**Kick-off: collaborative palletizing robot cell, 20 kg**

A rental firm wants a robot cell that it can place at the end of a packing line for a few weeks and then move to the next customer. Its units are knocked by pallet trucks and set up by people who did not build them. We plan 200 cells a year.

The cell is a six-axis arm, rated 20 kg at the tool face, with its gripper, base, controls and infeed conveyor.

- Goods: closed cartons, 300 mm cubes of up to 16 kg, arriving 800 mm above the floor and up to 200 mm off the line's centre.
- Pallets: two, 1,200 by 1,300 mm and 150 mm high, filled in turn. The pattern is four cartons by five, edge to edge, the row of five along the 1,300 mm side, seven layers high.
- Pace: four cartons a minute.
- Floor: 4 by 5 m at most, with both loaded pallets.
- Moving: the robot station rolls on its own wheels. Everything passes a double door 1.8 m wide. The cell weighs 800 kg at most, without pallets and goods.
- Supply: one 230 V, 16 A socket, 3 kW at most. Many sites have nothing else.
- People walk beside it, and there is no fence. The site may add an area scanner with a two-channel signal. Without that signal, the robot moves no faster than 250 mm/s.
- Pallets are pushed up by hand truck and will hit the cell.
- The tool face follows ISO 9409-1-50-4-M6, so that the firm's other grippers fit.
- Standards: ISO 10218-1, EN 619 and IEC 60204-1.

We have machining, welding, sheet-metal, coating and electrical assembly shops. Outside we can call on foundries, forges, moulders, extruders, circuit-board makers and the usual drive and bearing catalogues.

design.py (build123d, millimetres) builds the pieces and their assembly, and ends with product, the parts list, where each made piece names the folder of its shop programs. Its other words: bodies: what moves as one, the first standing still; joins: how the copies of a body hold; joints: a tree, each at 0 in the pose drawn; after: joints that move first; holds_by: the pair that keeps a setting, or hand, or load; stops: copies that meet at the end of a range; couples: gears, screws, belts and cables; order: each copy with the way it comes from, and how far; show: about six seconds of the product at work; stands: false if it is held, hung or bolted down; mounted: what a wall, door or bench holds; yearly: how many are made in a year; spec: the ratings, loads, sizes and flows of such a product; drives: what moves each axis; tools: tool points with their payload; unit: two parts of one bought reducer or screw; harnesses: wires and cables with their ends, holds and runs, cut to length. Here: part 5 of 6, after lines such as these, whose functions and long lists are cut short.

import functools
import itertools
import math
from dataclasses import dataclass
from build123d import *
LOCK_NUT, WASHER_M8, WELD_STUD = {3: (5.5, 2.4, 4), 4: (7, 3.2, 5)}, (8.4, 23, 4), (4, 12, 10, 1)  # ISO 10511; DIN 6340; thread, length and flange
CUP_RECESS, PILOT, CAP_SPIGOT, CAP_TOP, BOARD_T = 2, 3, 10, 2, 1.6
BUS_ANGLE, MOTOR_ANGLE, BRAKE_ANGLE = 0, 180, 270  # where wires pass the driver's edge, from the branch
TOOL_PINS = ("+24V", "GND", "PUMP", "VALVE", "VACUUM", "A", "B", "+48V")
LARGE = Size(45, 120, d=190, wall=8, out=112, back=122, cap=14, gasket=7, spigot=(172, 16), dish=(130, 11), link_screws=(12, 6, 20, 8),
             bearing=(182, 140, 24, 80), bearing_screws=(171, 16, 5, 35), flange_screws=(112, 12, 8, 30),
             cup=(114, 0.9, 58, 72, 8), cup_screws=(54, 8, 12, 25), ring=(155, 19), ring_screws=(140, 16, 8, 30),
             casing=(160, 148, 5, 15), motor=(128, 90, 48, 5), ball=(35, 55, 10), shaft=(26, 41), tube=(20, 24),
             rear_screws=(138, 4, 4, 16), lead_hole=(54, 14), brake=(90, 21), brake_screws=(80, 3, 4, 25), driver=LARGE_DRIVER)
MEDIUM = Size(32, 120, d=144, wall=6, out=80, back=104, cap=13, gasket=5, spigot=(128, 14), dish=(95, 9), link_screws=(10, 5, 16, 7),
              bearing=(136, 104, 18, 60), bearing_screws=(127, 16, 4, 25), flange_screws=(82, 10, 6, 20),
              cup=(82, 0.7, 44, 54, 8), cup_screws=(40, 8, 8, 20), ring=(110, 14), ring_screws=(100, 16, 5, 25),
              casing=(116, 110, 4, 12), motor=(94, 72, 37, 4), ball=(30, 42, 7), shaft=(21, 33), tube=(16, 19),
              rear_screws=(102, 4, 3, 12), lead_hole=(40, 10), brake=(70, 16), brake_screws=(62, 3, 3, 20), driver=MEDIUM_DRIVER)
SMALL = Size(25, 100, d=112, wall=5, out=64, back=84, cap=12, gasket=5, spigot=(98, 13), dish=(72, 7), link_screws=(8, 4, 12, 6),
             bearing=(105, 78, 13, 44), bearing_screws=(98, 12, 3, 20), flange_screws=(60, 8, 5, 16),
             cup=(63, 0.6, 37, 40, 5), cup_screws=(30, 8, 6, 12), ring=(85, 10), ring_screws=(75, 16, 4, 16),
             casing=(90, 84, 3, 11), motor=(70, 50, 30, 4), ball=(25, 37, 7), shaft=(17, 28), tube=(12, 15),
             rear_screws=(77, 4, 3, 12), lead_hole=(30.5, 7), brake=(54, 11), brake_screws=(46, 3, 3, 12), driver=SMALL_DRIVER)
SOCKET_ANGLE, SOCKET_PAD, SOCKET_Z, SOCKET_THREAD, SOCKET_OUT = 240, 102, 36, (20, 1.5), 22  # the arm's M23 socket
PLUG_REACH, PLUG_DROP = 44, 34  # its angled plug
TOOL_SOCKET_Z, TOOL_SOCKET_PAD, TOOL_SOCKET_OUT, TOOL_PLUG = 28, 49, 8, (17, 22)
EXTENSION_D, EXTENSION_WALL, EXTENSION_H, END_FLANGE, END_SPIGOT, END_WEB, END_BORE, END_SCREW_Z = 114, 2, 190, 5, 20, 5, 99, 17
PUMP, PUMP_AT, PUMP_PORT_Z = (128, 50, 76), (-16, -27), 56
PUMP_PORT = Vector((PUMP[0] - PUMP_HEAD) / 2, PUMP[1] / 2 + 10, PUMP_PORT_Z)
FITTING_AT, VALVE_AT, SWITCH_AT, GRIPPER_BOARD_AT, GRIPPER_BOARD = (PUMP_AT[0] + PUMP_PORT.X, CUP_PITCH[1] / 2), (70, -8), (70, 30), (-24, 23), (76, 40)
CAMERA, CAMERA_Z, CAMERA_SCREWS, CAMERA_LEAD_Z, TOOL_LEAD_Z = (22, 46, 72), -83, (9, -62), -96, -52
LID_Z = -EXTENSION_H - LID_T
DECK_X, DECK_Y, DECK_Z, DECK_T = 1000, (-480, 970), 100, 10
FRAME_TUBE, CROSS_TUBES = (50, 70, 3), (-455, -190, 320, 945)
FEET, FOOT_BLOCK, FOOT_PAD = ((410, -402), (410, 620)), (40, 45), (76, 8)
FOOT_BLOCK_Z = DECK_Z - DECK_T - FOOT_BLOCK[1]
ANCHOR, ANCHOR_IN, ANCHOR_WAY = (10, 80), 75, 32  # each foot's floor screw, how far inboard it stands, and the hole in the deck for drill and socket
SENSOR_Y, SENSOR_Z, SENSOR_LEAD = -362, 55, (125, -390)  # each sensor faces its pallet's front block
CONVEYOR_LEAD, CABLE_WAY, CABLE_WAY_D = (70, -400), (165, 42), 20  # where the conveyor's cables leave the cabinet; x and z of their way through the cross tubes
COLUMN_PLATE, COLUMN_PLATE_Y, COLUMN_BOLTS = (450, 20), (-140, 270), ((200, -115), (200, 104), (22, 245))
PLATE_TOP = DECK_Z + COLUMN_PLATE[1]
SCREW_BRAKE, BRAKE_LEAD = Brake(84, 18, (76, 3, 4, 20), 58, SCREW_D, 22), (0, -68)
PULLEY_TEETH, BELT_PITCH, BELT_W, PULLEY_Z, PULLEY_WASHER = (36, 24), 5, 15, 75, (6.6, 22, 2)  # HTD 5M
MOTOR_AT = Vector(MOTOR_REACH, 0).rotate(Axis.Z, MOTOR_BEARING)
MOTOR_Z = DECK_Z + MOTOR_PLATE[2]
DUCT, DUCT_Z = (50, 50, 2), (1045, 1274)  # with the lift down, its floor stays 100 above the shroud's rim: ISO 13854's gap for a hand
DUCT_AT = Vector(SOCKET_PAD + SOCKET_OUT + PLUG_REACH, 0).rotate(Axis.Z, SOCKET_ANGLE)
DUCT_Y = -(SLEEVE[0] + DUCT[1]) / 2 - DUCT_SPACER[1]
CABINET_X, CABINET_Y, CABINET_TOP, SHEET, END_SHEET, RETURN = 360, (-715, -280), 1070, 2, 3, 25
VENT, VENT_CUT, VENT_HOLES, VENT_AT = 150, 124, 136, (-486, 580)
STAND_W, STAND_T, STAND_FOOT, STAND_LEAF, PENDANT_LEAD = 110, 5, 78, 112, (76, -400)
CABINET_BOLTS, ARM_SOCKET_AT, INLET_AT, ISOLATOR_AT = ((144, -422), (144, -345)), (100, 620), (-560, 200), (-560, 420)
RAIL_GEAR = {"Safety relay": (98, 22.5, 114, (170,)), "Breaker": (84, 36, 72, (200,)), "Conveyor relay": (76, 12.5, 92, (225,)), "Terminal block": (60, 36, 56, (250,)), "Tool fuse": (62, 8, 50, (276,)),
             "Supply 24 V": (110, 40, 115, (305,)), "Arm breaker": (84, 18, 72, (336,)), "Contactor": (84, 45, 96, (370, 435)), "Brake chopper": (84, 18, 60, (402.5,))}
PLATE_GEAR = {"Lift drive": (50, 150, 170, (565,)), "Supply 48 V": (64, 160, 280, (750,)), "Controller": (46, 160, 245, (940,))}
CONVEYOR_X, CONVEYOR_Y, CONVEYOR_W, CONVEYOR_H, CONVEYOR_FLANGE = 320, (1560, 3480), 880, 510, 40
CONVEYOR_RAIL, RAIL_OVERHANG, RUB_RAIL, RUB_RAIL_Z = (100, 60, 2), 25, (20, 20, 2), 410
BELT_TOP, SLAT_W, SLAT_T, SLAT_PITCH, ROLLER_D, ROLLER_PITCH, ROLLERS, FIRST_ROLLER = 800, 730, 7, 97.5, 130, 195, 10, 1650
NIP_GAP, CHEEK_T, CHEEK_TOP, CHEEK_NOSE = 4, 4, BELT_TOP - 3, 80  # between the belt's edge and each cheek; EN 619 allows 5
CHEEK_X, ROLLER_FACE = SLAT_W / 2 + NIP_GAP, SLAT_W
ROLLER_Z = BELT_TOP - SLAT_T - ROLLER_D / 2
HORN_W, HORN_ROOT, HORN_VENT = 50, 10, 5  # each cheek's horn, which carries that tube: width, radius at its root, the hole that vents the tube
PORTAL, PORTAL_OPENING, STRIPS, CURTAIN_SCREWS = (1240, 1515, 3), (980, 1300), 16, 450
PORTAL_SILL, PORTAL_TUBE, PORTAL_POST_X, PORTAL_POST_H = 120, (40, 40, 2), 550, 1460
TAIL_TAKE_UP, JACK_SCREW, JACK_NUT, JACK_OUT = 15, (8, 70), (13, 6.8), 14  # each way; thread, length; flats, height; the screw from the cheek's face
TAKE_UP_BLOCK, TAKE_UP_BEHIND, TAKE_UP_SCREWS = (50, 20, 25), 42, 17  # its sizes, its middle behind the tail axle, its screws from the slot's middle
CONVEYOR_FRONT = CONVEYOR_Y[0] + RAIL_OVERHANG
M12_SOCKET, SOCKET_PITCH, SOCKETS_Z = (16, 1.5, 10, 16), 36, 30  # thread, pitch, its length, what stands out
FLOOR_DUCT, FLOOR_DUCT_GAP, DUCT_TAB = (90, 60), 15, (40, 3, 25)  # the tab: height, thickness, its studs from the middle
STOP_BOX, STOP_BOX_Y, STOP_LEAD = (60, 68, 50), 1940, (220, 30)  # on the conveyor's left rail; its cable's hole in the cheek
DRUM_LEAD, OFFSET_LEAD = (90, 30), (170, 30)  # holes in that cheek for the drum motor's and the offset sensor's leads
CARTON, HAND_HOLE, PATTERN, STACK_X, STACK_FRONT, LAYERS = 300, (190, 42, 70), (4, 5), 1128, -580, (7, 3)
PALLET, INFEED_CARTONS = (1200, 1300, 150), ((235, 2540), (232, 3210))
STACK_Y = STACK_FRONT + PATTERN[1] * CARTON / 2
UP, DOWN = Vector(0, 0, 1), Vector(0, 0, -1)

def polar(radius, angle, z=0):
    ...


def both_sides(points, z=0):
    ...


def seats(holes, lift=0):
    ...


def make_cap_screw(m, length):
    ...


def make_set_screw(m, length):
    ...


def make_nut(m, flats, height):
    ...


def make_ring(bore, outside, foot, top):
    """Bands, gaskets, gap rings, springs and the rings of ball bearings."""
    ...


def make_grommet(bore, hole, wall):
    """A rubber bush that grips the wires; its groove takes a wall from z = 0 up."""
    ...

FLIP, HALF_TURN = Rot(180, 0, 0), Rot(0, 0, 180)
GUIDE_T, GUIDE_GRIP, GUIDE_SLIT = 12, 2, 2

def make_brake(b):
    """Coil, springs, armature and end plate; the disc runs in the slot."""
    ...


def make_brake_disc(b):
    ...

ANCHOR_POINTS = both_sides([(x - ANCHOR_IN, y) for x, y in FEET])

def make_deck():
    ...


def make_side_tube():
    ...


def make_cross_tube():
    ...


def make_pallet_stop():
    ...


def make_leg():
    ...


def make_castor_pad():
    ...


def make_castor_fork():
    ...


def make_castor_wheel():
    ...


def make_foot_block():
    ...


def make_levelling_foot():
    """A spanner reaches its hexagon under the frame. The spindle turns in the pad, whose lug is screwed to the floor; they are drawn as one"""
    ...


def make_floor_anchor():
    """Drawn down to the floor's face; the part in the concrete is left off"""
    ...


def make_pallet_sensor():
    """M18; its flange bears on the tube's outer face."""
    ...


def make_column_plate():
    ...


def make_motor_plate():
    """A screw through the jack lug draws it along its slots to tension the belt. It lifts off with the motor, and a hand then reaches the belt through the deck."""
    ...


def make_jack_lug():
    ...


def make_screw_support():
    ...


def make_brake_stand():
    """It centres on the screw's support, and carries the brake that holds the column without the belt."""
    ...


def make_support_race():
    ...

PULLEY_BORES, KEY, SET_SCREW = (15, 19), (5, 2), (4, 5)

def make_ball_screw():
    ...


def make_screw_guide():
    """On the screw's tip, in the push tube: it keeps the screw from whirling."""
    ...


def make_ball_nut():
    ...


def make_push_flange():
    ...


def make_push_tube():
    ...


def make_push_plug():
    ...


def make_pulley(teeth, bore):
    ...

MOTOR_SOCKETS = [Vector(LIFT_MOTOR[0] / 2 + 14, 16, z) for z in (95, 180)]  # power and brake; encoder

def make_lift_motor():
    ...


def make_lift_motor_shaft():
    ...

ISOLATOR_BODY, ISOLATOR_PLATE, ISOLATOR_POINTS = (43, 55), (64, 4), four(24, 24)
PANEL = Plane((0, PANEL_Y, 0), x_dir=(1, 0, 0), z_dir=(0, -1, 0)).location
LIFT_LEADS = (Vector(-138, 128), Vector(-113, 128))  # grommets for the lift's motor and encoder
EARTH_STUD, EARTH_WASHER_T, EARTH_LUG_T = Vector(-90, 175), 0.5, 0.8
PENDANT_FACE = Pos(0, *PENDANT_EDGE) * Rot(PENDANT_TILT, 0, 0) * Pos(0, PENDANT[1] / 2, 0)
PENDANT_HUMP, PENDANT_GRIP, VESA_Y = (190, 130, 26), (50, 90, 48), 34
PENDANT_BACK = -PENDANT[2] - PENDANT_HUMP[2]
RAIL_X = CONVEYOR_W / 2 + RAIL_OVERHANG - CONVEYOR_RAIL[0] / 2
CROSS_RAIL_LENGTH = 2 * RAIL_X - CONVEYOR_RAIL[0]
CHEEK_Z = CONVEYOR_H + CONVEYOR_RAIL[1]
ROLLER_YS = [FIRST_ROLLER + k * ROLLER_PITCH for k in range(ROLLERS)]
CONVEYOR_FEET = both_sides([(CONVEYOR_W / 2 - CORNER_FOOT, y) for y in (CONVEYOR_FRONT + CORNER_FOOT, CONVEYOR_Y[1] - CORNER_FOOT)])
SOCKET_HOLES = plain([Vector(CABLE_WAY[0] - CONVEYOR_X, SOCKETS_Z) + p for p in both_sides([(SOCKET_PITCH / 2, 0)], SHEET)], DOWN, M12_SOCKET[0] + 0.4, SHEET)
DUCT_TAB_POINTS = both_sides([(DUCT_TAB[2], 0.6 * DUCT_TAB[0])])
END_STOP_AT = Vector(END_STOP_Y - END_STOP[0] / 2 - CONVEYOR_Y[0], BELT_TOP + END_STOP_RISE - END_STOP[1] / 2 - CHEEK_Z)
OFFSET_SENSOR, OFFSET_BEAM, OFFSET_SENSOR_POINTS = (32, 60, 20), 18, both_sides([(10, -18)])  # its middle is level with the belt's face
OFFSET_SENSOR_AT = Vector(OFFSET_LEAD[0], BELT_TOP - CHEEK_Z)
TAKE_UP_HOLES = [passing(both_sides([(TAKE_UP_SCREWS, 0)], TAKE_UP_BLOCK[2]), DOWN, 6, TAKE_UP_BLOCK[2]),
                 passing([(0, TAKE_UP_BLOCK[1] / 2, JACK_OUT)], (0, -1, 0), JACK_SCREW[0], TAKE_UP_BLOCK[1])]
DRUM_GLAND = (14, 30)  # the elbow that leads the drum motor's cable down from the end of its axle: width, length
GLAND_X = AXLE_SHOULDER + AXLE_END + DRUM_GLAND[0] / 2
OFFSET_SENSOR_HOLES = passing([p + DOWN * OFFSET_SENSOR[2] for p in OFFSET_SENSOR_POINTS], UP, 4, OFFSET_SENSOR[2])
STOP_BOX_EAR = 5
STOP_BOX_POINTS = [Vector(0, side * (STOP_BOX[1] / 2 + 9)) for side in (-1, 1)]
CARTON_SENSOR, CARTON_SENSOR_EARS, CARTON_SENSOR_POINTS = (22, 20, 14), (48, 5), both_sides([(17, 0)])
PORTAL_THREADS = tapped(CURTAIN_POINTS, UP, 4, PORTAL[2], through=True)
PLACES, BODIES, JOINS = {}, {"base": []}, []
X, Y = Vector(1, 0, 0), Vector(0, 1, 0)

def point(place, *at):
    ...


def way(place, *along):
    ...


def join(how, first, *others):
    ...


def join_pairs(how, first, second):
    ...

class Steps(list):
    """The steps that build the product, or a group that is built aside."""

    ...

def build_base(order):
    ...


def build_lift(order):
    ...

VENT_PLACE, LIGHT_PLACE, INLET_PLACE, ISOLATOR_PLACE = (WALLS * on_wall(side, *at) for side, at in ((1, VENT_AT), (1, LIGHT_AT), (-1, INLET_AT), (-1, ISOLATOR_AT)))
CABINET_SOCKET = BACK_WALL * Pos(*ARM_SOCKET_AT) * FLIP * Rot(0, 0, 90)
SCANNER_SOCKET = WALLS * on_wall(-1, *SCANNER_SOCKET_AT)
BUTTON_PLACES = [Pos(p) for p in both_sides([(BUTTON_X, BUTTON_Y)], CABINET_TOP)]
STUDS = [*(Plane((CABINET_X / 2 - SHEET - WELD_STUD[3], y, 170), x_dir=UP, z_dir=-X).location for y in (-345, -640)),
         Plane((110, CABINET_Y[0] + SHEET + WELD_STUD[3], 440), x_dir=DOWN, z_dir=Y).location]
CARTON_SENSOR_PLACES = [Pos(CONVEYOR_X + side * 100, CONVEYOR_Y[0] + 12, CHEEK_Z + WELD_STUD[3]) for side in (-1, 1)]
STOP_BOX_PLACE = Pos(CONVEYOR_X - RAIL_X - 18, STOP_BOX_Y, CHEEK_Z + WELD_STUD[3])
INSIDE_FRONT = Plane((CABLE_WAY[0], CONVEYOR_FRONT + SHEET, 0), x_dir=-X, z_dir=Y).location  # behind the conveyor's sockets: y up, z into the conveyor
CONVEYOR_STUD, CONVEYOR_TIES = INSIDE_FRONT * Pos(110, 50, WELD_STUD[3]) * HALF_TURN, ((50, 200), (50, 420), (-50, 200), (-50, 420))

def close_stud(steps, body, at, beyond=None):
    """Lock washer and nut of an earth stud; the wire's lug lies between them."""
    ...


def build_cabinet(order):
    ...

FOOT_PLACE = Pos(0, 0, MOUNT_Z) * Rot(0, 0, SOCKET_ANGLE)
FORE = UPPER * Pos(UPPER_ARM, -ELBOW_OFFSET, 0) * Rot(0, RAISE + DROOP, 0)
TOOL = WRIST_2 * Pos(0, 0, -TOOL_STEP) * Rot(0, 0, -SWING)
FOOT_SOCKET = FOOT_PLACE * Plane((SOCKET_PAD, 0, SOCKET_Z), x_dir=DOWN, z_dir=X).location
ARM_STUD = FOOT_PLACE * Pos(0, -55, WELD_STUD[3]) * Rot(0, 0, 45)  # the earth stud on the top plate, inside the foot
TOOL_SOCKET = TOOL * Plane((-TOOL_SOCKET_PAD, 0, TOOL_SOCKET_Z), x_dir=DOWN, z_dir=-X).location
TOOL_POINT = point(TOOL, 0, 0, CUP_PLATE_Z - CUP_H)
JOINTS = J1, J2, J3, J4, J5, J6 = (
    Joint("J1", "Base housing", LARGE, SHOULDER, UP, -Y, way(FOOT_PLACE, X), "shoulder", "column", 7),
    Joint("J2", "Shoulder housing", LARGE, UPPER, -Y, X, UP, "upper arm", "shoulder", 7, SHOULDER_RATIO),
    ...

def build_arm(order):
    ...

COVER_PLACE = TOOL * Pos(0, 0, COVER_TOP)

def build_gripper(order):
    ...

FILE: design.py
def build_conveyor(order):
    frame, line, duct = Steps(), Steps(), Steps()
    middle, front = Pos(CONVEYOR_X, 0, 0), CONVEYOR_FRONT
    along_x, along_y, upright = Rot(0, 90, 0) * Rot(0, 0, 90), Rot(-90, 0, 0), Rot(90, 0, 0)
    rail_z = CONVEYOR_H + CONVEYOR_RAIL[1] / 2
    rails = frame.fit("Conveyor rail", "base", [middle * Pos(p) * along_y for p in both_sides([(RAIL_X, CONVEYOR_Y[0])], rail_z)])
    cross_ys = (CONVEYOR_Y[0] + CONVEYOR_RAIL[0] / 2, sum(CONVEYOR_Y) / 2, CONVEYOR_Y[1] - CONVEYOR_RAIL[0] / 2)
    cross_rails = frame.fit("Conveyor cross rail", "base", [middle * Pos(-CROSS_RAIL_LENGTH / 2, y, rail_z) * along_x for y in cross_ys], UP, 70)
    join("weld", rails, cross_rails)  # MIG, as the rest of this frame
    sides = frame.fit("Conveyor side", "base", [middle * Pos(-CONVEYOR_W / 2, front + SHEET, 0) * Rot(0, 0, 180) * upright, middle * Pos(CONVEYOR_W / 2, CONVEYOR_Y[1] - SHEET, 0) * upright], DOWN, 20)
    front_panel = middle * Pos(0, front + SHEET, 0) * upright
    ends = frame.fit("Conveyor front", "base", front_panel, -Y, 40) + frame.fit("Conveyor end", "base", middle * Pos(0, CONVEYOR_Y[1], 0) * upright, Y, 40)
    join_pairs("weld", rails, sides)
    join("weld", sides, ends)
    for k, p in enumerate(CONVEYOR_FEET):
        block = frame.fit("Foot block", "base", middle * Pos(p + UP * FOOT_BLOCK_Z), path=[X * -p.X / 4, DOWN * DECK_Z])
        join("weld", block, [sides[k % 2], ends[k // 2]])
    for side, panel in zip((-1, 1), sides):
        join("weld", [panel], frame.fit("Rubbing rail", "base", middle * Pos(side * (CONVEYOR_W + RUB_RAIL[0]) / 2, front + SHEET, RUB_RAIL_Z) * along_y, X * side, 40))
    join("weld", ends[:1], frame.fit("Front rubbing rail", "base", middle * Pos(-CONVEYOR_W / 2, front - RUB_RAIL[0] / 2, RUB_RAIL_Z) * along_x, -Y, 40))
    left, right = (middle * Plane((x, CONVEYOR_Y[0], CHEEK_Z), x_dir=Y, z_dir=X).location for x in (-CHEEK_X - CHEEK_T, CHEEK_X))
    cheeks = frame.fit("Left roller cheek", "base", left, UP, 20) + frame.fit("Roller cheek", "base", right, UP, 20)
    join_pairs("weld", rails, cheeks)
    join("weld", cheeks, frame.fit("End stop", "base", left * Pos(END_STOP_AT + UP * CHEEK_T), UP, HORN_W))  # MIG, all round
    wall = middle * Pos(0, CONVEYOR_Y[1] + PORTAL[2], 0) * upright
    portal, behind = frame.fit("Portal", "base", wall, Y, 40), CONVEYOR_Y[1] + PORTAL[2] + PORTAL_TUBE[1] / 2
    posts = frame.fit("Portal post", "base", [middle * Pos(p) for p in both_sides([(PORTAL_POST_X, behind)])], Y, 50)
    beam = frame.fit("Portal beam", "base", middle * Pos(PORTAL_TUBE[0] / 2 - PORTAL_POST_X, behind, rail_z) * along_x, Y, 50)
    join("weld", portal, cross_rails[-1:], posts, beam)
    join("weld", beam, posts)
    tab = Pos(CABLE_WAY[0], front - WELD_STUD[3], FLOOR_DUCT[1]) * upright
    sensor_studs = [at * Pos(p) for at in CARTON_SENSOR_PLACES for p in CARTON_SENSOR_POINTS]
    box_studs, tab_studs = [STOP_BOX_PLACE * Pos(p) for p in STOP_BOX_POINTS], [tab * Pos(p) for p in DUCT_TAB_POINTS]
    for piece, studs in ((ends, [CONVEYOR_STUD, *tab_studs]), (cross_rails, sensor_studs), (rails, box_studs)):
        join("weld", piece[:1], frame.drop("Weld stud", "base", studs, 15))
    line.group("conveyor frame", frame)
    feet = [middle * Pos(p) * Rot(0, 0, 180 * (p.X < 0)) for p in CONVEYOR_FEET]
    line.fit("Levelling foot", "base", feet, DOWN, 90)
    line.fit("Carton sensor", "base", CARTON_SENSOR_PLACES, UP, 20)
    line.drop("Cheek grommet", "base", [left * Pos(*at) for at in (STOP_LEAD, DRUM_LEAD, OFFSET_LEAD)], 10)
    line.fit("Offset sensor", "base", left * Pos(OFFSET_SENSOR_AT), -X, 30)
    line.screws("Cap", 4, 25, "base", left * Pos(OFFSET_SENSOR_AT), OFFSET_SENSOR_HOLES)
    line.put(line.place("Stop box", "base", STOP_BOX_PLACE) + line.place("Stop box button", "base", STOP_BOX_PLACE * Pos(0, 0, STOP_BOX[2])), UP, 20)
    line.drop("Lock nut M4", "base", [at * Pos(0, 0, CARTON_SENSOR_EARS[1]) for at in sensor_studs] + [at * Pos(0, 0, STOP_BOX_EAR) for at in box_studs], 15)
    for name, seat in zip(("Drum socket", "Signal socket"), seats(SOCKET_HOLES)):
        line.drop(name, "base", [front_panel * seat], 20)
        line.drop("Conveyor socket nut", "base", [front_panel * seat * Pos(0, 0, -SHEET) * FLIP], 20)
    close_stud(line, "base", CONVEYOR_STUD)
    join("glue", ends[:1], line.drop("Tie mount", "base", [INSIDE_FRONT * Pos(*at) for at in CONVEYOR_TIES], 20))
    rollers = [("Drum", "drum", -Y, 0), *[("Roller", "base", UP, 90)] * (ROLLERS - 2), ("Tail", "tail roller", Y, 0)]
    for y, (kind, body, side, turn) in zip(ROLLER_YS, rollers):
        at = middle * Pos(0, y, ROLLER_Z) * Rot(0, 90, 0) * Rot(0, 0, turn)
        axle = line.place(f"{kind} axle", "base", at)
        line.put(axle + line.place(f"{kind} shell", body, at), side, 200)
        join("rests", axle, cheeks)
    for side, hand in ((-1, "left"), (1, "right")):
        jack, at = Steps(), middle * Plane((side * (CHEEK_X + CHEEK_T), ROLLER_YS[-1] + TAKE_UP_BEHIND, ROLLER_Z), x_dir=DOWN * side, z_dir=X * side).location
        jack.fit("Take-up block", "base", at)
        jack.screws("Hexagon", *JACK_SCREW, "base", at, TAKE_UP_HOLES[1])
        jack.drop("Jack nut", "base", [at * TAKE_UP_HOLES[1][0].seat(-TAKE_UP_BLOCK[1]) * FLIP], JACK_SCREW[1])
        line.group(f"{hand} take-up", jack, Y, 100)
        line.screws("Cap", 6, 30, "base", at, TAKE_UP_HOLES[0])
    belt = line.fit("Slat belt", "base", middle * Pos(0, sum(ROLLER_YS) / ROLLERS, ROLLER_Z), in_place="wound")  # laid round the rollers and spliced
    line.fit("Strip curtain", "base", wall, Y, 20)
    line.screws("Button", 4, 12, "base", wall, PORTAL_THREADS, 8)
    order.group("conveyor", line, Y, 100)
    join("weld", duct.fit("Floor duct", "base", tab * Pos(0, -FLOOR_DUCT[1])), duct.fit("Floor duct tab", "base", tab, UP, 20))  # TIG
    order.group("floor duct", duct, path=[-Y * (FLOOR_DUCT_GAP - 1), UP * 2 * DECK_Z, -X * CONVEYOR_W])
    order.drop("Lock nut M4", "base", [at * Pos(0, 0, DUCT_TAB[1]) for at in tab_studs], 15)
    order.drop("Floor anchor", "base", [Pos(p + UP * FOOT_PAD[1]) for p in ANCHOR_POINTS] + [foot * Pos(ANCHOR_IN, 0, FOOT_PAD[1]) for foot in feet], ANCHOR[1] + DECK_Z)
    join("rests", order.fit("Carton", "base", [Pos(*at, BELT_TOP) for at in INFEED_CARTONS], UP, 50), belt)


def load_pallets(order):
    for side, layers in zip((-1, 1), LAYERS):
        below = order.fit("Pallet", "base", Pos(side * STACK_X, STACK_Y, 0), X * side, 400)
        for k in range(layers):
            layer = order.fit("Carton layer", "base", Pos(side * STACK_X, STACK_Y, PALLET[2] + k * CARTON), X * side, 1600)
            join("rests", layer, below)
            below = layer
    for k in range(PATTERN[0]):
        at = Pos(STACK_X + (k - (PATTERN[0] - 1) / 2) * CARTON, STACK_FRONT + CARTON / 2, PALLET[2] + LAYERS[1] * CARTON)
        join("rests", order.fit("Carton", "base", at, -Y, CARTON + 20), below)
    order.fit("Carton", "tool", Pos(TOOL_POINT + DOWN * CARTON), X, CARTON + 20)


ORDER = Steps()
for build in (build_base, build_lift, build_cabinet, build_arm, build_gripper, build_conveyor, load_pallets):
    build(ORDER)


# ================================================================ wiring
# Rails: 230 V 16 A, inlet > isolator > breaker C16 with 30 mA trip > terminal block > both supplies, the lift drive, and safety relay > fused solid-state relay > drum motor.
#        48 V 13 A mean, Supply 48 V > breaker C20 > two contactors in series > braking chopper and arm cable > bus from driver to driver.
#        The controller shares out the supply's 50 A, so not every joint has its peak at once. A fuse of 8 A on J3's driver guards the wrist's thinner bus.
#        48 V 1.4 A, breaker C20 > fuse 2 A > a wire of its own beside the bus, with a plug under each cap > tool board > tool cable > pump.
#        24 V 5 A, Supply 24 V > controller, whose fused outputs feed pendant, fan, tower light, sensors, scanner socket, relays and contactor coils.
#        24 V 0.25 A, tool board > tool cable > gripper board > release valve, vacuum switch and camera.
# Each joint's motor and brake hang on its own driver by their leads; its two encoders are chips under that board, read over CAN.
# The lift's motor, encoder and two brakes hang on the lift drive. It shuts the screw's brake when the motor loses its load, as it does if the belt breaks.
# The drive's own resistor takes the energy that the lift returns on its way down.
# The carton sensors share one input: when either sees a carton, the belt runs on 0.3 s to square it on the end stop, and the solid-state relay then stops the drum motor.
# A carton that waits there for 10 s drops the safety relay too, in case the solid-state relay has failed shut. The offset sensor has an analogue input.
# The stop buttons on pendant and conveyor each open both channels of the controller's safety circuit. Both halves of the conveyor's safety relay drop and the drives ramp down;
# then a safety timer drops both contactors and the lift drive's torque, and all brakes close (IEC 60204-1, stop category 1). The contactors' mirror
# contacts and the safety relay's must have closed before a reset. The tool's wire passes the contactors by, so the gripper keeps its carton.
# Mode switch, enabling switch and scanner socket have two channels each on that circuit. In teach mode the conveyor is off, and arm and lift move at 250 mm/s at most while
# the enabling switch is held; in automatic mode they run faster than that only while the scanner reports its field free.
# Backplate, cabinet, door, conveyor and the top plate under the arm's foot each have an earth stud.
# Each supply's 0 V is earthed at the terminal block (IEC 60204-1, PELV), which gives both ends of the arm's CAN one reference.
# CANH and CANL are twisted into a pair before each bus is laid up, one turn in 25; no jacket would bear the joints' twist.
# The bus of a long link is threaded through the joint before it while the link is open. A cord from the open cap draws its tail up past the next joint's motor as that joint is offered up.
# Amps are means over a cycle. A bus plug passes no joint's bore: its contacts go into the housing after threading.
HARNESSES = []
COLOURS = {"L": "brown", "N": "blue", "PE": "green-yellow", "GND>PE": "green-yellow", "+48V": "red", "+24V": "orange", "GND": "black", "CANH": "yellow", "CANL": "green", "U": "red", "V": "white", "W": "black",
           "PUMP": "grey", "VALVE": "violet", "A": "yellow", "B": "green", "TOOL": "pink", "L_SAFE": "brown", "N_SAFE": "blue", "L_DRUM": "brown", "N_DRUM": "blue"}
DRUM_NETS, DRUM_AMPS, STOP_NETS = "L_DRUM N_DRUM PE", {"L_DRUM": 0.8, "N_DRUM": 0.8}, "STOP3_OUT STOP3_IN STOP4_OUT STOP4_IN"
PUMP_AMPS, TOOL_AMPS = 1.25, 1.4
SENSOR_PINS, ANALOGUE_PINS = (1, 3, 4), (1, 3, 2)  # M12 and M8, IEC 60947-5-2: plus, 0 V, and the switching or the analogue output
DRUM_PINS = (1, 3, "PE")  # M12 S-coded, IEC 61076-2-111: L, N, and the leading earth contact
ARM_PINS = {"+48V": 1, "GND": 2, "PE": 3, "TOOL": 4, "CANH": 5, "CANL": 6}  # M23 power insert 1, 2, PE, 4, 5, 6: its third contact leads, and is bonded to the shell


def end(copy, by, place, at, out, row=None, **more):
    return {"on": copy, "by": by, "at": point(place, at), "out": way(place, out), **({"row": way(place, row)} if row else {}), **more}


def socket_on(board, ref, **more):
    return {"board": board, "ref": ref, "fitted_in_place": True, **more}


def grip(copy, place, z=0):
    return {"by": copy, "at": point(place, 0, 0, z), "along": way(place, UP)}


def tie(k, d):
    """A bundle of d on the k-th tie mount."""
    place = PLACES["Tie mount"][k - 1]
    return {"tie": f"Tie mount-{k}", "at": point(place, 0, 0, 5.5 + d / 2), "along": way(place, Y)}


def through(place, *points):
    return [point(place, p) for p in points]


def pins_from(start):
    """A standard plug's own pins, or pins that count up from a number."""
    return start if isinstance(start, tuple) else itertools.count(start)


def wires(nets, first, second, size, amps, start=(1, 1)):
    """One wire for each net; start gives the pins at its two ends."""
    return [[net, f"{first}.{a}", f"{second}.{b}", f"{size} {COLOURS.get(net, 'white')}", 0 if net == "PE" else amps] for net, a, b in zip(nets.split(), *map(pins_from, start))]


def cable(kind, d, first, second, nets, amps, start=(1, 1)):
    cores = [[net, str(a), str(b), COLOURS.get(net, "white"), amps.get(net, 0.01)] for net, a, b in zip(nets.split(), *map(pins_from, start))]
    return [{"kind": kind, "d": d, "from": first, "to": second, "cores": cores}]


def harness(name, after, ends, holds, runs, **content):
    HARNESSES.append({"name": name, "after": after, "ends": ends, "holds": holds, "runs": runs, **content})

def bus_wires(first, second, power, signal, amps, fused=False):
    """From end a to end b, which have these nets on their pins: as many wires a net as the smaller plug takes."""
    found = []
    for net in ("+48V", "GND", "CANH", "CANL"):
        pins = list(zip(*([pin for pin, name in plug if name == net] for plug in (first, second))))
        size, load = (signal, 0.01) if "CAN" in net else (power, round(amps / max(len(pins), 1), 1))
        found += [["+48V>WRIST_48V" if fused and net == "+48V" else net, f"a.{a}", f"b.{b}", f"AWG{size} silicone {COLOURS[net]}", load] for a, b in pins]
    return found


def over_driver(j, *points):
    """Points over a joint's driver: x and y in board radii, z in parts of the room under the cap."""
    s = j.size
    return through(j.frame, *[(x * s.driver.d / 2, y * s.driver.d / 2, s.board_foot + z * (s.length - CAP_TOP - s.board_foot)) for x, y, z in points])


def beside_motor(s):
    return (s.casing[1] + s.d - 2 * s.wall) / 4


def edge_fork(j):
    """Where the tool's wire leaves the bus, under the driver's notch."""
    return {f"{j.name} fork": {"at": point(j.frame, beside_motor(j.size) - 3, 0, j.size.board_foot - 6), "along": j.axis}}


def down_the_side(j, length):
    """From the driver's edge socket to the fork, and by this length on past the motor into the branch."""
    s = j.size
    return [TAILS[s][2], *over_driver(j, (0.74, -0.15, 0.82)), f"{j.name} fork", length, point(j.frame, beside_motor(s), 0, s.rear_top - 10)]


def joint_holds(j):
    s = j.size
    return {"bush": grip(j.copy["Cable bush"][0], j.output, s.dish_floor), "grommet": grip(j.copy["Driver grommet"][0], j.frame, s.board_foot + 1)}


NEIGHBOUR = {J2: J1, J3: J4, J4: J5, J5: J6}  # the bus through a joint ends at the edge of this joint's driver


def tool_plug(j, edge=False):
    """One half of the tool wire's inline plug over a joint's driver: the half from the joint's bore, or the one from the driver's edge."""
    from_edge = next((f"Bus through {other.name}" for other, neighbour in NEIGHBOUR.items() if neighbour is j), "Bus in the upper arm")
    other = f"Bus through {j.name}" if edge else from_edge
    return {j.name: {"by": "JST SM 2", "mates": f"{other}.{j.name}", "at": over_driver(j, (0.4, 0.25, 0.62))[0], "out": way(j.frame, -Y if edge else Y), "row": way(j.frame, X),
                     "body": j.body, "fitted_in_place": True}}


def tool_tail(j):
    return [f"{j.name} fork", TAILS[j.size][1], *over_driver(j, (0.85, 0.06, 0.5), (0.55, -0.06, 0.65)), j.name]


def tool_wire(first, second, net="TOOL"):
    return [[net, first, second, "AWG24 silicone pink", TOOL_AMPS]]


def guides(link):
    return {f"g{k}": grip(f"{link} cable guide-{k}", place, GUIDE_T / 2) | {"after": f"{link} cable guide-{k}"} for k, place in enumerate(PLACES[f"{link} cable guide"], 1)}


def wire_arm():
    # For each joint: power and signal gauge and amps of the bus through it; gauge and amps of the motor's leads
    ratings = ((18, 26, 13, 14, 20), (18, 26, 11, 14, 24), (18, 22, 4, 16, 11), (18, 22, 3, 20, 5), (18, 22, 2, 20, 5), (22, 22, 1, 20, 5))
    centre, edge = ({j: socket_on(j.copy["Driver"][0], ref, keyed="each lead reaches only its own socket") for j in JOINTS} for ref in ("J1", "J2"))
    pins = {j: list(enumerate(j.size.driver.bus, 1)) for j in JOINTS}
    # The bus twists in each joint's cable tube. For the far side of the output flange: its end, that end's pins, the way from it, and the step after which it is laid
    beyond = {J1: (end("Arm socket-2", "solder", FOOT_SOCKET, (0, 0, -14), DOWN, Y, pitch=4, after="Arm socket-2"), [(pin, net) for net, pin in ARM_PINS.items()] * 3, [120, point(FOOT_PLACE, 25, 0, 55)], "@J1"),
              J2: (edge[J1], pins[J1], down_the_side(J1, 85), "@J2"),
              J3: (edge[J4] | {"after": "@J4"}, pins[J4], [*down_the_side(J4, 195), "g3", 145, "g2", 145, "g1", 290, point(FORE, 20, 25, 0)], "@J3"),
              J4: (edge[J5], pins[J5], down_the_side(J5, 65), "@J5"),
              J5: (edge[J6], pins[J6], down_the_side(J6, 65), "@J6"),
              J6: (socket_on("Tool board-1", "J1"), pins[J6][1:], [85, *through(TOOL, (22, 12, 41), (5, 24, 38), (-8, 12, 37))], "@J6")}
    for j, (power, signal, amps, phase, phase_amps) in zip(JOINTS, ratings):
        s, driver, (far, far_pins, points, after) = j.size, j.copy["Driver"][0], beyond[j]
        twisted, inner, motor, brake = JOINT_LENGTHS[j.name]
        ends, holds = {"a": far, "b": centre[j]} | tool_plug(j), joint_holds(j) | (guides("Forearm") if j is J3 else {})
        runs = [{"via": ["a", *points, "bush", twisted, "grommet", inner, *over_driver(j, (-0.16, -0.36, 0.82)), "b"], "cover": "twisted"},
                ["grommet", TAILS[s][0], *over_driver(j, (0.08, 0.25, 0.7), (0.22, 0.62, 0.65)), j.name]]
        if other := NEIGHBOUR.get(j):
            ends |= tool_plug(other, edge=True)
            holds |= edge_fork(other)
            runs.append(tool_tail(other))
            tool = tool_wire(f"{other.name}.1", f"{j.name}.1")
        else:
            tool = tool_wire(f"a.{ARM_PINS['TOOL']}", "J1.1") if j is J1 else tool_wire("J6.1", "a.1", "TOOL>+48V")
        if j is J1:
            ends["earth"] = end("Weld stud-4", "ring M4", ARM_STUD, (0, 0, EARTH_WASHER_T), X, UP, after="Arm socket-2")
            runs.append(["a", 115, "earth"])
            tool += wires("PE", "a", "earth", "2.5 mm2 flex", 0, (ARM_PINS["PE"], 1))
        harness(f"Bus through {j.name}", after, ends, holds, runs, wires=bus_wires(far_pins, pins[j], power, signal, amps, j is J3) + tool)
        lead, notch = polar(s.lead_hole[0], MOTOR_ANGLE), polar(max(s.lead_hole[0], s.driver.notches[1][1] + 4), MOTOR_ANGLE, s.board_foot)
        harness(f"{j.name} motor leads", f"@{j.name} driver", {"a": end(j.copy["Stator"][0], "lead", j.frame, lead + UP * s.stator_top, UP, Y), "b": socket_on(driver, "J3")}, {},
                [{"via": ["a", motor, point(j.frame, notch), *over_driver(j, (-0.55, 0.3, 0.65), (-0.2, 0.72, 0.85)), "b"], "cover": "braid"}],
                wires=wires("U V W", "a", "b", f"AWG{phase} silicone", phase_amps))
        harness(f"{j.name} brake leads", f"@{j.name} driver", {"a": end(j.copy["Brake"][0], "lead", j.frame, polar(s.brake[0] / 2, BRAKE_ANGLE, s.brake_top - 4), -Y, X), "b": socket_on(driver, "J4")}, {},
                [["a", brake, *over_driver(j, (0, -0.88, 0), (0.17, -0.8, 20 / (s.length - s.board_foot))), "b"]], wires=wires("+48V BRAKE", "a", "b", "AWG26 silicone", 0.2))
    harness("Bus in the upper arm", "@J2", {"a": edge[J2], "b": edge[J3] | {"after": "@J3"}} | tool_plug(J2, edge=True) | tool_plug(J3, edge=True), guides("Upper arm") | edge_fork(J2) | edge_fork(J3),
            [{"via": ["a", *down_the_side(J2, 282), "g1", 208, "g2", 208, "g3"], "cover": "twisted"}, {"via": ["b", *down_the_side(J3, 268), "g3"], "cover": "twisted"}, tool_tail(J2), tool_tail(J3)],
            wires=bus_wires(pins[J2], pins[J3], 16, 22, 7) + tool_wire("J2.1", "J3.1"))


def wire_gripper():
    nets, board, amps = " ".join(TOOL_PINS), "Gripper board-1", {"+48V": PUMP_AMPS, "PUMP": PUMP_AMPS, "+24V": 0.25, "GND": 0.15, "VALVE": 0.1}
    harness("Tool socket", "Tool board-1", {"a": socket_on("Tool board-1", "J2"), "b": end("Tool socket-1", "lead", TOOL_SOCKET, (0, 0, -5), DOWN, Y, pitch=0.9)}, {},
            [["a", 33, *through(TOOL, (-27, 0, 38)), "b"]], wires=wires(nets, "a", "b", "AWG26 PTFE", PUMP_AMPS))
    plug = end("Tool socket-1", "M8 8", TOOL_SOCKET, (TOOL_PLUG[1], 0, TOOL_SOCKET_OUT + TOOL_PLUG[0]), UP, drawn="Tool plug-1", exit=DOWN)
    harness("Tool cable", "Tool plug-1", {"a": plug, "b": socket_on(board, "J1")}, {"grommet": grip("Extension grommet-1", PLACES["Extension grommet"][0], EXTENSION_WALL / 2)},
            [["a", 80, *through(TOOL, (-82, 0, -36)), "grommet", 240, *through(TOOL, (-20, 0, -80), (-3, 0, -EXTENSION_H), (-3, 0, LID_Z)), "b"]], cables=cable("8x0.14 cable", 5, "a", "b", nets, amps))
    harness("Camera lead", "Camera-1", {"a": end("Camera-1", "lead", TOOL, (EXTENSION_D / 2, 0, CAMERA_LEAD_Z), -X, Y), "b": socket_on(board, "J5")}, {},
            [{"via": ["a", 215, *through(TOOL, (20, 0, -115), (4, 0, -EXTENSION_H), (4, 0, LID_Z)), "b"], "cover": "twisted"}], wires=wires("FUSED GND A B", "a", "b", "AWG26", 0.13))
    for name, at, out, ref, pins, load, length, points in (
            ("Vacuum pump", (PUMP_AT[0] - PUMP[0] / 2, PUMP_AT[1], 22), -X, "J2", "+48V PUMP", PUMP_AMPS, 100, [(-94, -6, 26), (-66, 14, 32)]),
            ("Release valve", (*VALVE_AT, 38), UP, "J3", "+24V VALVE", 0.1, 115, [(56, 8, 48), (28, 20, 36), (8, 24, 32)]),
            ("Vacuum switch", (*SWITCH_AT, 30), UP, "J4", "FUSED GND VACUUM", 0.02, 105, [(54, 30, 42), (28, 30, 32)])):
        harness(f"{name} leads", board, {"a": end(f"{name}-1", "lead", COVER_PLACE, at, out, Y), "b": socket_on(board, ref)}, {},
                [["a", length, *through(COVER_PLACE, *points), "b"]], wires=wires(pins, "a", "b", "AWG24", load))
    harness("Vacuum hose", board, {"a": end("Vacuum pump-1", "fitting", COVER_PLACE, Vector(*PUMP_AT) + PUMP_PORT, Y),
                                   "b": end("Hose fitting-1", "fitting", COVER_PLACE, (*FITTING_AT, 16), UP)}, {},
            [["a", 60, "b"]], cables=[{"kind": "PU hose 6x4", "d": 6, "from": "a", "to": "b"}])


def terminals(name, side, depth, rise=0, copy=1, by="ferrule", **more):
    """A row of terminals on the left (-1) or right (1) side of a unit in the cabinet, depth in front of the backplate."""
    width, _, _, heights = (RAIL_GEAR | PLATE_GEAR)[name]
    return end(f"{name}-{copy}", by, PANEL, (side * width / 2, heights[copy - 1] + rise, depth), X * side, Y, **more)


def wire_cabinet():
    mains, drum, heavy, light, fitted = "2.5 mm2 600 V flex", "1.5 mm2 600 V flex", "4 mm2 flex", "0.5 mm2 flex", "@pendant"
    harness("Inlet", fitted, {"inlet": end("Mains inlet-1", "spade 6.3", INLET_PLACE, (0, 0, -24), DOWN, X, pitch=10), "switch": end("Isolator-1", "ferrule", ISOLATOR_PLACE, (0, -ISOLATOR_BODY[0] / 2, -40), -Y, UP),
                              "block": terminals("Terminal block", 1, 20)}, {"fork": {"at": point(INLET_PLACE, 0, 40, -70), "along": UP}},
            [["inlet", 60, "fork", 165, "switch"], ["fork", 350, *through(PANEL, (20, 262, 150), (75, 250, 60)), "block"]], wires=wires("L N", "inlet", "switch", mains, 10) + wires("PE", "inlet", "block", mains, 0, (3, 1)))
    harness("Feed", fitted, {"a": end("Isolator-1", "ferrule", ISOLATOR_PLACE, (0, 0, -ISOLATOR_BODY[1]), DOWN, X), "b": terminals("Breaker", -1, 50)}, {},
            [["a", 340, *through(PANEL, (-100, 380, 200), (-90, 230, 80)), "b"]], wires=wires("L N", "a", "b", mains, 10))
    harness("Breaker link", "Tie mount-1", {"a": terminals("Breaker", 1, 30), "b": terminals("Terminal block", 1, 30, -10)}, {},
            [["a", 80, *through(PANEL, (68, 220, 30)), "b"]], wires=wires("L N", "a", "b", mains, 10))
    harness("Mains", "Tie mount-1", {"block": terminals("Terminal block", -1, 20, pitch=3.6), "small": terminals("Supply 24 V", -1, 40), "drive": terminals("Lift drive", -1, 30, 40),
                                     "large": terminals("Supply 48 V", -1, 30)}, {f"t{k}": tie(k, 11) for k in (1, 2, 3)} | {"fork": {"at": point(PANEL, -105, 265, 25), "along": way(PANEL, -1, 1, 0)}},
            [["block", 80, "fork", 95, "t1", 185, "t2", 165, "t3", 140, "large"], ["fork", 67, "small"], ["t2", 160, "drive"]],
            wires=wires("L N PE", "block", "small", mains, 0.6) + wires("L N PE", "block", "drive", mains, 4, (4, 1)) + wires("L N PE", "block", "large", mains, 5, (7, 1)))
    harness("Earth", "Earth lock washer-1", {"a": terminals("Terminal block", -1, 9, -12), "b": end("Earth stud-1", "ring M4", PANEL, EARTH_STUD + UP * EARTH_WASHER_T, Y, UP)}, {},
            [["a", 90, "b"]], wires=wires("PE", "a", "b", mains, 0))
    wall, jamb, leaf = (end(f"Weld stud-{k}", "ring M4", at, (0, 0, EARTH_WASHER_T), X, UP) for k, at in enumerate(STUDS, 1))
    harness("Cabinet earth", "Earth lock washer-2", {"a": terminals("Terminal block", 1, 9, -12), "b": wall}, {},
            [["a", 180, *through(PANEL, (140, 232, 20)), "b"]], wires=wires("PE", "a", "b", mains, 0))
    harness("24 V earth", "Tie mount-1", {"a": terminals("Supply 24 V", 1, 80), "b": terminals("Terminal block", 1, 46, -8)}, {},
            [["a", 130, *through(PANEL, (82, 270, 70)), "b"]], wires=wires("GND>PE", "a", "b", drum, 0))
    harness("Door earth", "Pivot pin-2", {"a": jamb, "b": leaf}, {},
            [["a", 300, (125, -665, 300), "b"]], wires=wires("PE", "a", "b", mains, 0))

    harness("Arm supply", fitted, {"supply": terminals("Supply 48 V", 1, 70, -40), "in": terminals("Arm breaker", 1, 50), "fuse": terminals("Tool fuse", 1, 32), "out": terminals("Contactor", 1, 70, copy=2),
                                   "socket": end("Arm socket-1", "solder", CABINET_SOCKET, (0, 0, -14), DOWN, X, pitch=3.5), "can": terminals("Controller", 1, 110, -60, by="pluggable 3.81 2"),
                                   "block": terminals("Terminal block", 1, 46, 8)},
            {"fork": {"at": point(PANEL, *ARM_SOCKET_AT, 30), "along": -Y}},
            [["socket", 47, "fork", 130, "supply"], ["fork", 330, *through(PANEL, (104, 430, 70)), "in"], ["fork", 415, *through(PANEL, (118, 430, 55), (100, 300, 50)), "fuse"],
             ["fork", 220, *through(PANEL, (85, 490, 70)), "out"], ["fork", 460, *through(PANEL, (122, 430, 85), (110, 290, 70)), "block"],
             {"via": ["fork", 320, *through(PANEL, (95, 780, 110)), "can"], "cover": "twisted"}],
            wires=wires("48V_RAW", "supply", "in", heavy, 13) + wires("+48V", "out", "socket", heavy, 13, (1, ARM_PINS["+48V"])) + wires("GND", "supply", "socket", heavy, 13, (2, ARM_PINS["GND"]))
            + wires("CANH CANL", "can", "socket", light, 0.01, (1, ARM_PINS["CANH"])) + wires("PE", "supply", "socket", heavy, 0, (3, ARM_PINS["PE"]))
            + wires("TOOL", "fuse", "socket", light, TOOL_AMPS, (1, ARM_PINS["TOOL"])) + wires("GND>PE", "supply", "block", heavy, 0, (4, 1)))
    harness("Contactor feed", "Tie mount-1", {"a": terminals("Arm breaker", -1, 52), "b": terminals("Contactor", 1, 76)}, {},
            [["a", 270, *through(PANEL, (-70, 345, 100), (0, 360, 125), (68, 370, 110)), "b"]], wires=wires("48V_FUSED", "a", "b", heavy, 13))
    harness("Tool feed", "Tie mount-1", {"a": terminals("Arm breaker", -1, 16), "b": terminals("Tool fuse", -1, 10)}, {},
            [["a", 105, *through(PANEL, (-76, 306, 12)), "b"]], wires=wires("48V_FUSED", "a", "b", mains, TOOL_AMPS))
    harness("Conveyor feed", "Tie mount-1", {"block": terminals("Terminal block", -1, 38, pitch=3.6), "in": terminals("Safety relay", -1, 60, pitch=5),
                                             "out": terminals("Safety relay", -1, 90, pitch=5), "relay": terminals("Conveyor relay", -1, 72, pitch=3.6)}, {},
            [["block", 85, *through(PANEL, (-68, 238, 55)), "relay"], ["block", 160, *through(PANEL, (-84, 225, 34), (-92, 185, 42)), "in"], ["out", 105, *through(PANEL, (-82, 195, 90)), "relay"]],
            wires=wires("L N", "block", "in", drum, 0.8) + wires("L_SAFE N_SAFE", "out", "relay", drum, 0.8) + wires("PE", "block", "relay", drum, 0, (3, 3)))
    harness("Contactor link", "Tie mount-1", {"a": terminals("Contactor", -1, 70), "b": terminals("Contactor", -1, 70, copy=2)}, {},
            [["a", 100, *through(PANEL, (-75, 402, 70)), "b"]], wires=wires("48V_LINK", "a", "b", heavy, 13))
    harness("Brake chopper", "Tie mount-1", {"chopper": terminals("Brake chopper", -1, 25), "out": terminals("Contactor", -1, 35, 12, copy=2), "supply": terminals("Supply 48 V", -1, 80, -55)},
            {"fork": {"at": point(PANEL, -78, 418, 30), "along": UP}},
            [["chopper", 40, "fork", 48, "out"], ["fork", 320, *through(PANEL, (-80, 560, 75)), "supply"]],
            wires=wires("+48V", "chopper", "out", heavy, 2) + wires("GND", "chopper", "supply", heavy, 2, (2, 1)))
    harness("Control", fitted, {"io": terminals("Controller", 1, 25, -25, by="pluggable 3.81 24"), "supply": terminals("Supply 24 V", 1, 25), "k1": terminals("Contactor", 1, 25),
                                "k2": terminals("Contactor", 1, 25, copy=2), "drive": terminals("Lift drive", 1, 25, -30, by="pluggable 3.81 6"),
                                "relay": terminals("Conveyor relay", 1, 50), "safety": terminals("Safety relay", 1, 45, pitch=4), "fan": end("Filter fan-1", "lead", VENT_PLACE, (50, VENT_CUT / 2 - 0.5, -25), Y, X)},
            {f"t{k}": tie(k, 11) for k in (4, 5, 6, 7)},
            [["io", 150, "t7", 125, "t6", 145, "t5", 105, "t4", 220, "supply"], ["t4", 165, "k1"], ["t4", 115, "k2"], ["t5", 130, "drive"], ["t6", 160, "fan"],
             ["t4", 330, *through(PANEL, (132, 280, 35)), "relay"], {"via": ["t4", 375, *through(PANEL, (128, 230, 45)), "safety"], "cover": "sleeve"}],
            wires=wires("+24V GND", "supply", "io", "0.75 mm2 flex", 3) + wires("K1 GND", "io", "k1", light, 0.2, (3, 1)) + wires("K2 GND", "io", "k2", light, 0.2, (5, 1))
            + wires("+24V GND STO1 STO2 CANH CANL", "io", "drive", light, 0.5, (7, 1)) + wires("FAN GND", "io", "fan", light, 0.2, (13, 1))
            + wires("CONVEYOR GND", "io", "relay", light, 0.02, (15, 1)) + wires("K3 K4 +24V K34_OPEN", "io", "safety", light, 0.05, (21, 1)) + wires("GND", "supply", "safety", light, 0.1, (3, 5))
            + wires("+24V K1_OPEN", "io", "k1", light, 0.01, (17, 3)) + wires("+24V K2_OPEN", "io", "k2", light, 0.01, (19, 3)))
    harness("Tower light", fitted, {"a": end("Light bracket-1", "lead", LIGHT_PLACE, (0, 0, 0), DOWN, X), "b": terminals("Controller", 1, 50, 50, by="pluggable 3.81 2", fitted_in_place=True)}, {},
            [["a", 155, "b"]], wires=wires("LIGHT GND", "a", "b", light, 0.1))
    harness("Buttons", fitted, {"io": terminals("Controller", -1, 200, 40, by="pluggable 3.81 4"),
                                **{f"b{k}": end(f"Push button-{k}", "solder", at, (0, 0, -32), DOWN, X) for k, at in enumerate(BUTTON_PLACES, 1)}},
            {"fork": {"at": point(PANEL, -60, 990, 290), "along": -Y}}, [["io", 110, "fork", 105, "b1"], ["fork", 210, "b2"]],
            wires=wires("+24V START", "io", "b1", light, 0.01) + wires("+24V RESET", "io", "b2", light, 0.01, (3, 1)))
    harness("Scanner inputs", fitted, {"a": end("Scanner socket-1", "solder", SCANNER_SOCKET, (0, 0, -M12_SOCKET[2]), DOWN, X, pitch=2), "b": terminals("Controller", -1, 110, -60, by="pluggable 3.81 5")}, {},
            [{"via": ["a", 175, "b"], "cover": "sleeve"}], wires=wires("+24V OSSD1 GND OSSD2 WARNING", "a", "b", "0.25 mm2 flex", 0.3))
    harness("Pendant cable", fitted, {"a": end("Pendant-1", "lead", PENDANT_FACE, (PENDANT_LEAD[0], VESA_Y + 30, PENDANT_BACK), DOWN), "b": terminals("Controller", 1, 90, 20, by="pluggable 3.81 16", fitted_in_place=True)},
            {"grommet": grip("Plate grommet-2", PLACES["Plate grommet"][1], END_SHEET / 2)}, [["a", 135, "grommet", 135, "b"]],
            cables=cable("8x2x0.14 twisted-pair cable", 7, "a", "b", "+24V GND STOP1_OUT STOP1_IN STOP2_OUT STOP2_IN ENABLE1_OUT ENABLE1_IN ENABLE2_OUT ENABLE2_IN AUTO TEACH TX+ TX- RX+ RX-", {"+24V": 0.5, "GND": 0.5}))


def wire_station():
    plugs = [end(f"Arm socket-{k}", "M23 6", socket, (PLUG_DROP, 0, SOCKET_OUT + PLUG_REACH), UP, drawn=f"Arm plug-{k}", exit=DOWN, fitted_in_place=True) for k, socket in ((1, CABINET_SOCKET), (2, FOOT_SOCKET))]
    loop = [(ARM_SOCKET_AT[0], -216, 320), (8, -183, 200), (DUCT_AT.X, DUCT_Y, 320)]
    harness("Arm cable", "Arm plug-2", dict(zip("ab", plugs)), {"duct": grip("Duct grommet-1", PLACES["Duct grommet"][0], END_SHEET / 2)},
            [["a", 1435, *loop, "duct", 310, (DUCT_AT.X, DUCT_AT.Y, DUCT_Z[1] - 20), "b"]],  # CAN is the pair, and its screen lies on both plugs' shells
            cables=cable("3x4 + 1x0.5 + 1x2x0.34 screened twisted-pair robot cable", 11, "a", "b", " ".join(ARM_PINS), {"+48V": 13, "GND": 13 + TOOL_AMPS, "TOOL": TOOL_AMPS}))
    for k, (name, kind, by, nets, amps, lengths) in enumerate((("Lift motor cable", "6x0.5 screened cable", "pluggable 5.08 6", "U V W PE BRAKE GND", {"U": 3, "V": 3, "W": 3, "BRAKE": 0.4, "GND": 0.4}, (645, 425, 325)),
                                                      ("Lift encoder cable", "2x2x0.25 screened twisted-pair cable", "pluggable 3.81 4", "+5V GND A B", {"+5V": 0.2, "GND": 0.2}, (575, 372, 355)))):
        x = LIFT_LEADS[k].X
        harness(name, "@cabinet", {"a": terminals("Lift drive", -1, 140, 20 - 60 * k, by=by, fitted_in_place=True), "b": end("Lift motor-1", "lead", Pos(MOTOR_AT + UP * MOTOR_Z), MOTOR_SOCKETS[k], Y)},
                {"grommet": grip(f"Cabinet grommet-{k + 1}", PLACES["Cabinet grommet"][k], SHEET / 2), **{f"t{i}": tie(8 + 3 * k + i, 7) for i in range(3)}},
                [["a", lengths[0], *through(PANEL, (x, 440, 140), (x, 200, 130), (x, LIFT_LEADS[k].Y, 30)), "grommet", 215, "t0", 163, "t1", lengths[1], "t2", lengths[2], "b"]], cables=cable(kind, 7, "a", "b", nets, amps))
    sensors = {f"s{k}": end(f"Pallet sensor-{k}", "M12 4", at, (0, 0, -62), DOWN, fitted_in_place=True) for k, at in enumerate(PLACES["Pallet sensor"], 1)}
    harness("Pallet sensors", "@cabinet", {"io": terminals("Controller", 1, 160, -50, by="pluggable 3.81 6", fitted_in_place=True), **sensors},
            {"grommet": grip("Plate grommet-1", PLACES["Plate grommet"][0], END_SHEET / 2)},
            [{"via": ["io", 860, *through(PANEL, (110, 800, 150), (115, 400, 120)), "grommet"], "cover": "sleeve"},
             *[{"via": ["grommet", length, (x, -370, SENSOR_Z), f"s{k}"], "cover": "sleeve"} for k, x, length in ((1, 70, 580), (2, 180, 330))]],
            wires=wires("+24V GND LEFT", "io", "s1", "0.5 mm2 flex", 0.03, (1, SENSOR_PINS)) + wires("+24V GND RIGHT", "io", "s2", "0.5 mm2 flex", 0.03, (4, SENSOR_PINS)))
    ends = {"relay": terminals("Conveyor relay", 1, 72, fitted_in_place=True), "io": terminals("Controller", 1, 210, -50, by="pluggable 3.81 8", fitted_in_place=True),
            "drive": terminals("Lift drive", 1, 150, -50, by="pluggable 3.81 2", fitted_in_place=True),
            "brake": end("Screw brake-1", "lead", Pos(0, 0, PLATE_TOP), (0, -SCREW_BRAKE.d / 2, SCREW_BRAKE.top - 6), -Y),
            "drum": end("Drum socket-1", "M12 power", PLACES["Drum socket"][0], (0, 0, M12_SOCKET[3]), UP, fitted_in_place=True),
            "signals": end("Signal socket-1", "M12 8", PLACES["Signal socket"][0], (0, 0, M12_SOCKET[3]), UP, fitted_in_place=True)}
    holds = {"cabinet": grip("Floor grommet-3", PLACES["Floor grommet"][2], END_SHEET / 2), "g1": grip("Floor grommet-1", PLACES["Floor grommet"][0], FRAME_TUBE[2] / 2),
             **{f"g{k}": grip(f"Frame grommet-{k}", PLACES["Frame grommet"][k - 1], FRAME_TUBE[2] / 2) for k in (2, 4)},
             "plate": grip("Brake grommet-1", PLACES["Brake grommet"][0], COLUMN_PLATE[1] / 2), "fork": {"at": (CABLE_WAY[0], CROSS_TUBES[1] + 60, CABLE_WAY[1]), "along": Y}}
    harness("Conveyor and brake cables", "@conveyor", ends, holds,
            [["relay", 150, "cabinet", 250, (110, -330, 42), "g1", 84, "fork", 480, "g2", 635, "g4", 570, "drum"], ["g4", 575, "signals"], ["fork", 225, (70, -75, 45), "plate", 100, "brake"],
             ["io", 855, *through(PANEL, (80, 800, 205), (80, 400, 175)), "cabinet"], ["drive", 455, *through(PANEL, (62, 400, 155)), "cabinet"]],
            cables=cable("3x1 cable", 6.3, "relay", "drum", DRUM_NETS, DRUM_AMPS, (1, DRUM_PINS)) + cable("8x0.25 screened cable", 6.8, "io", "signals", f"+24V GND CARTON OFFSET {STOP_NETS}", {})
            + cable("2x0.5 cable", 5, "drive", "brake", "BRAKE GND", {"BRAKE": 0.4, "GND": 0.4}))


def wire_conveyor():
    drum, back, fitted = Pos(CONVEYOR_X - GLAND_X, FIRST_ROLLER, ROLLER_Z - DRUM_GLAND[1]), (0, 0, -M12_SOCKET[2]), "Drum axle-1"
    stop_grommet, drum_grommet, offset_grommet = (grip(f"Cheek grommet-{k}", at, CHEEK_T / 2) for k, at in enumerate(PLACES["Cheek grommet"], 1))
    power, signals, light = PLACES["Drum socket"][0], PLACES["Signal socket"][0], "0.25 mm2 flex"
    harness("Drum lead", fitted, {"a": end("Drum socket-1", "solder", power, back, DOWN, X, pitch=3), "b": end("Drum axle-1", "lead", drum, (0, 0, 0), DOWN)}, {f"t{k}": tie(k, 6.3) for k in (14, 15)} | {"cheek": drum_grommet},
            [["a", 225, *through(INSIDE_FRONT, (30, 80, 60)), "t14", 225, "t15", 330, *through(INSIDE_FRONT, (80, 500, 100), (130, 590, 95)), "cheek", 135, point(drum, -12, 0, -60), "b"]],
            cables=cable("3x1 cable", 6.3, "a", "b", DRUM_NETS, DRUM_AMPS, (DRUM_PINS, 1)))
    harness("Conveyor earth", "Earth lock washer-6", {"a": end("Drum socket-1", "lead", power, (-M12_SOCKET[0] / 2, 0, 1.5 - M12_SOCKET[2]), (-1, 0, -1)),
                                                      "b": end("Weld stud-5", "ring M4", CONVEYOR_STUD, (0, 0, EARTH_WASHER_T), X, UP)}, {},
            [["a", 85, "b"]], wires=wires("PE", "a", "b", "1.5 mm2 600 V flex", 0))
    ends = {"socket": end("Signal socket-1", "solder", signals, back, DOWN, X, pitch=1.5), "stop": end("Stop box-1", "M12 4", STOP_BOX_PLACE, (0, -STOP_BOX[1] / 2, STOP_LEAD[1] - WELD_STUD[3]), -Y, fitted_in_place=True),
            "offset": end("Offset sensor-1", "M8 4", PLACES["Offset sensor"][0], (0, -OFFSET_SENSOR[1] / 2, -OFFSET_SENSOR[2] / 2), -Y, fitted_in_place=True),
            **{f"s{k}": end(f"Carton sensor-{k}", "lead", at, (0, CARTON_SENSOR[1] / 2, 9), Y, X) for k, at in enumerate(CARTON_SENSOR_PLACES, 1)}}
    holds = {"grommet": stop_grommet, "cheek": offset_grommet, "fork": {"at": point(INSIDE_FRONT, -50, 545, 100), "along": UP}, **{f"t{k}": tie(k, 6.3) for k in (16, 17)}}
    runs = [["socket", 225, *through(INSIDE_FRONT, (-30, 80, 60)), "t16", 225, "t17", 170, "fork"],
            *[["fork", length, point(at, 0, 95, 14), name] for name, length, at in zip(("s1", "s2"), (140, 315), CARTON_SENSOR_PLACES)], ["fork", 305, "grommet", 125, "stop"], ["fork", 295, "cheek", 160, "offset"]]
    harness("Conveyor signals", fitted, ends, holds, [{"via": run, "cover": "sleeve"} for run in runs],
            wires=wires("+24V GND CARTON", "socket", "s1", light, 0.03) + wires("+24V GND CARTON", "socket", "s2", light, 0.03) + wires("+24V GND OFFSET", "socket", "offset", light, 0.05, ((1, 2, 4), ANALOGUE_PINS))
            + wires(STOP_NETS, "socket", "stop", light, 0.01, (5, 1)))


# Free lengths: the bus in and behind the joint; the motor's and the brake's leads
JOINT_LENGTHS = {"J1": (215, 85, 142, 60), "J2": (215, 85, 142, 60), "J3": (170, 75, 127, 65), "J4": (140, 55, 97, 60), "J5": (146, 55, 97, 60), "J6": (140, 55, 97, 60)}
# Over each driver: the tool's wire to its plug from the grommet and from the fork; the bus from the fork to the edge socket
TAILS = {LARGE: (85, 80, 85), MEDIUM: (80, 65, 60), SMALL: (60, 50, 50)}
for lay in (wire_cabinet, wire_station, wire_conveyor, wire_arm, wire_gripper):
    lay()


def copies(piece, part):
    return [place * part for place in PLACES[piece]]


if __name__ == "__main__":
    assembly = Compound(children=[
        *copies("Deck", make_deck()),  # Deck
        *copies("Side tube", make_side_tube()),  # Side tube
        *copies("Cross tube", make_cross_tube()),  # Cross tube
        *copies("Foot block", make_foot_block()),  # Foot block
        *copies("Leg", make_leg()),  # Leg
        *copies("Castor pad", make_castor_pad()),  # Castor pad
        *copies("Pallet stop", make_pallet_stop()),  # Pallet stop
        *copies("Jack lug", make_jack_lug()),  # Jack lug
        *copies("Frame grommet", make_grommet(11, CABLE_WAY_D, FRAME_TUBE[2])),  # Frame grommet
        *copies("Castor fork", make_castor_fork()),  # Castor fork
        *copies("Castor wheel", make_castor_wheel()),  # Castor wheel
        *copies("Pallet sensor", make_pallet_sensor()),  # Pallet sensor
        *copies("Sensor nut", make_nut(18, 24, 4)),  # Sensor nut

        *copies("Levelling foot", make_levelling_foot()),  # Levelling foot
        *copies("Floor anchor", make_floor_anchor()),  # Floor anchor
        *copies("Column plate", make_column_plate()),  # Column plate
        *copies("Support race", make_support_race()),  # Support race
        *copies("Screw support", make_screw_support()),  # Screw support
        *copies("Brake stand", make_brake_stand()),  # Brake stand
        *copies("Cap screw M6x65", make_cap_screw(6, 65)),  # Cap screw M6x65
        *copies("Screw brake", make_brake(SCREW_BRAKE)),  # Screw brake
        *copies("Screw brake disc", make_brake_disc(SCREW_BRAKE)),  # Screw brake disc
        *copies("Cap screw M4x20", make_cap_screw(4, 20)),  # Cap screw M4x20
        *copies("Brake grommet", make_grommet(5, 16, COLUMN_PLATE[1])),  # Brake grommet
        *copies("Screw guide", make_screw_guide()),  # Screw guide
        *copies("Cap screw M6x30", make_cap_screw(6, 30)),  # Cap screw M6x30
        *copies("Ball screw", make_ball_screw()),  # Ball screw
        *copies("Ball nut", make_ball_nut()),  # Ball nut
        *copies("Motor plate", make_motor_plate()),  # Motor plate
        *copies("Lift motor", make_lift_motor()),  # Lift motor
        *copies("Lift motor shaft", make_lift_motor_shaft()),  # Lift motor shaft
        *copies("Cap screw M6x20", make_cap_screw(6, 20)),  # Cap screw M6x20
        *copies("Screw pulley", make_pulley(PULLEY_TEETH[0], PULLEY_BORES[0])),  # Screw pulley
        *copies("Set screw M4x5", make_set_screw(4, 5)),  # Set screw M4x5
        *copies("Motor pulley", make_pulley(PULLEY_TEETH[1], PULLEY_BORES[1])),  # Motor pulley
        *copies("Pulley washer", make_ring(*PULLEY_WASHER[:2], 0, PULLEY_WASHER[2])),  # Pulley washer
        *copies("Push tube", make_push_tube()),  # Push tube
        *copies("Push flange", make_push_flange()),  # Push flange
        *copies("Push plug", make_push_plug()),  # Push plug
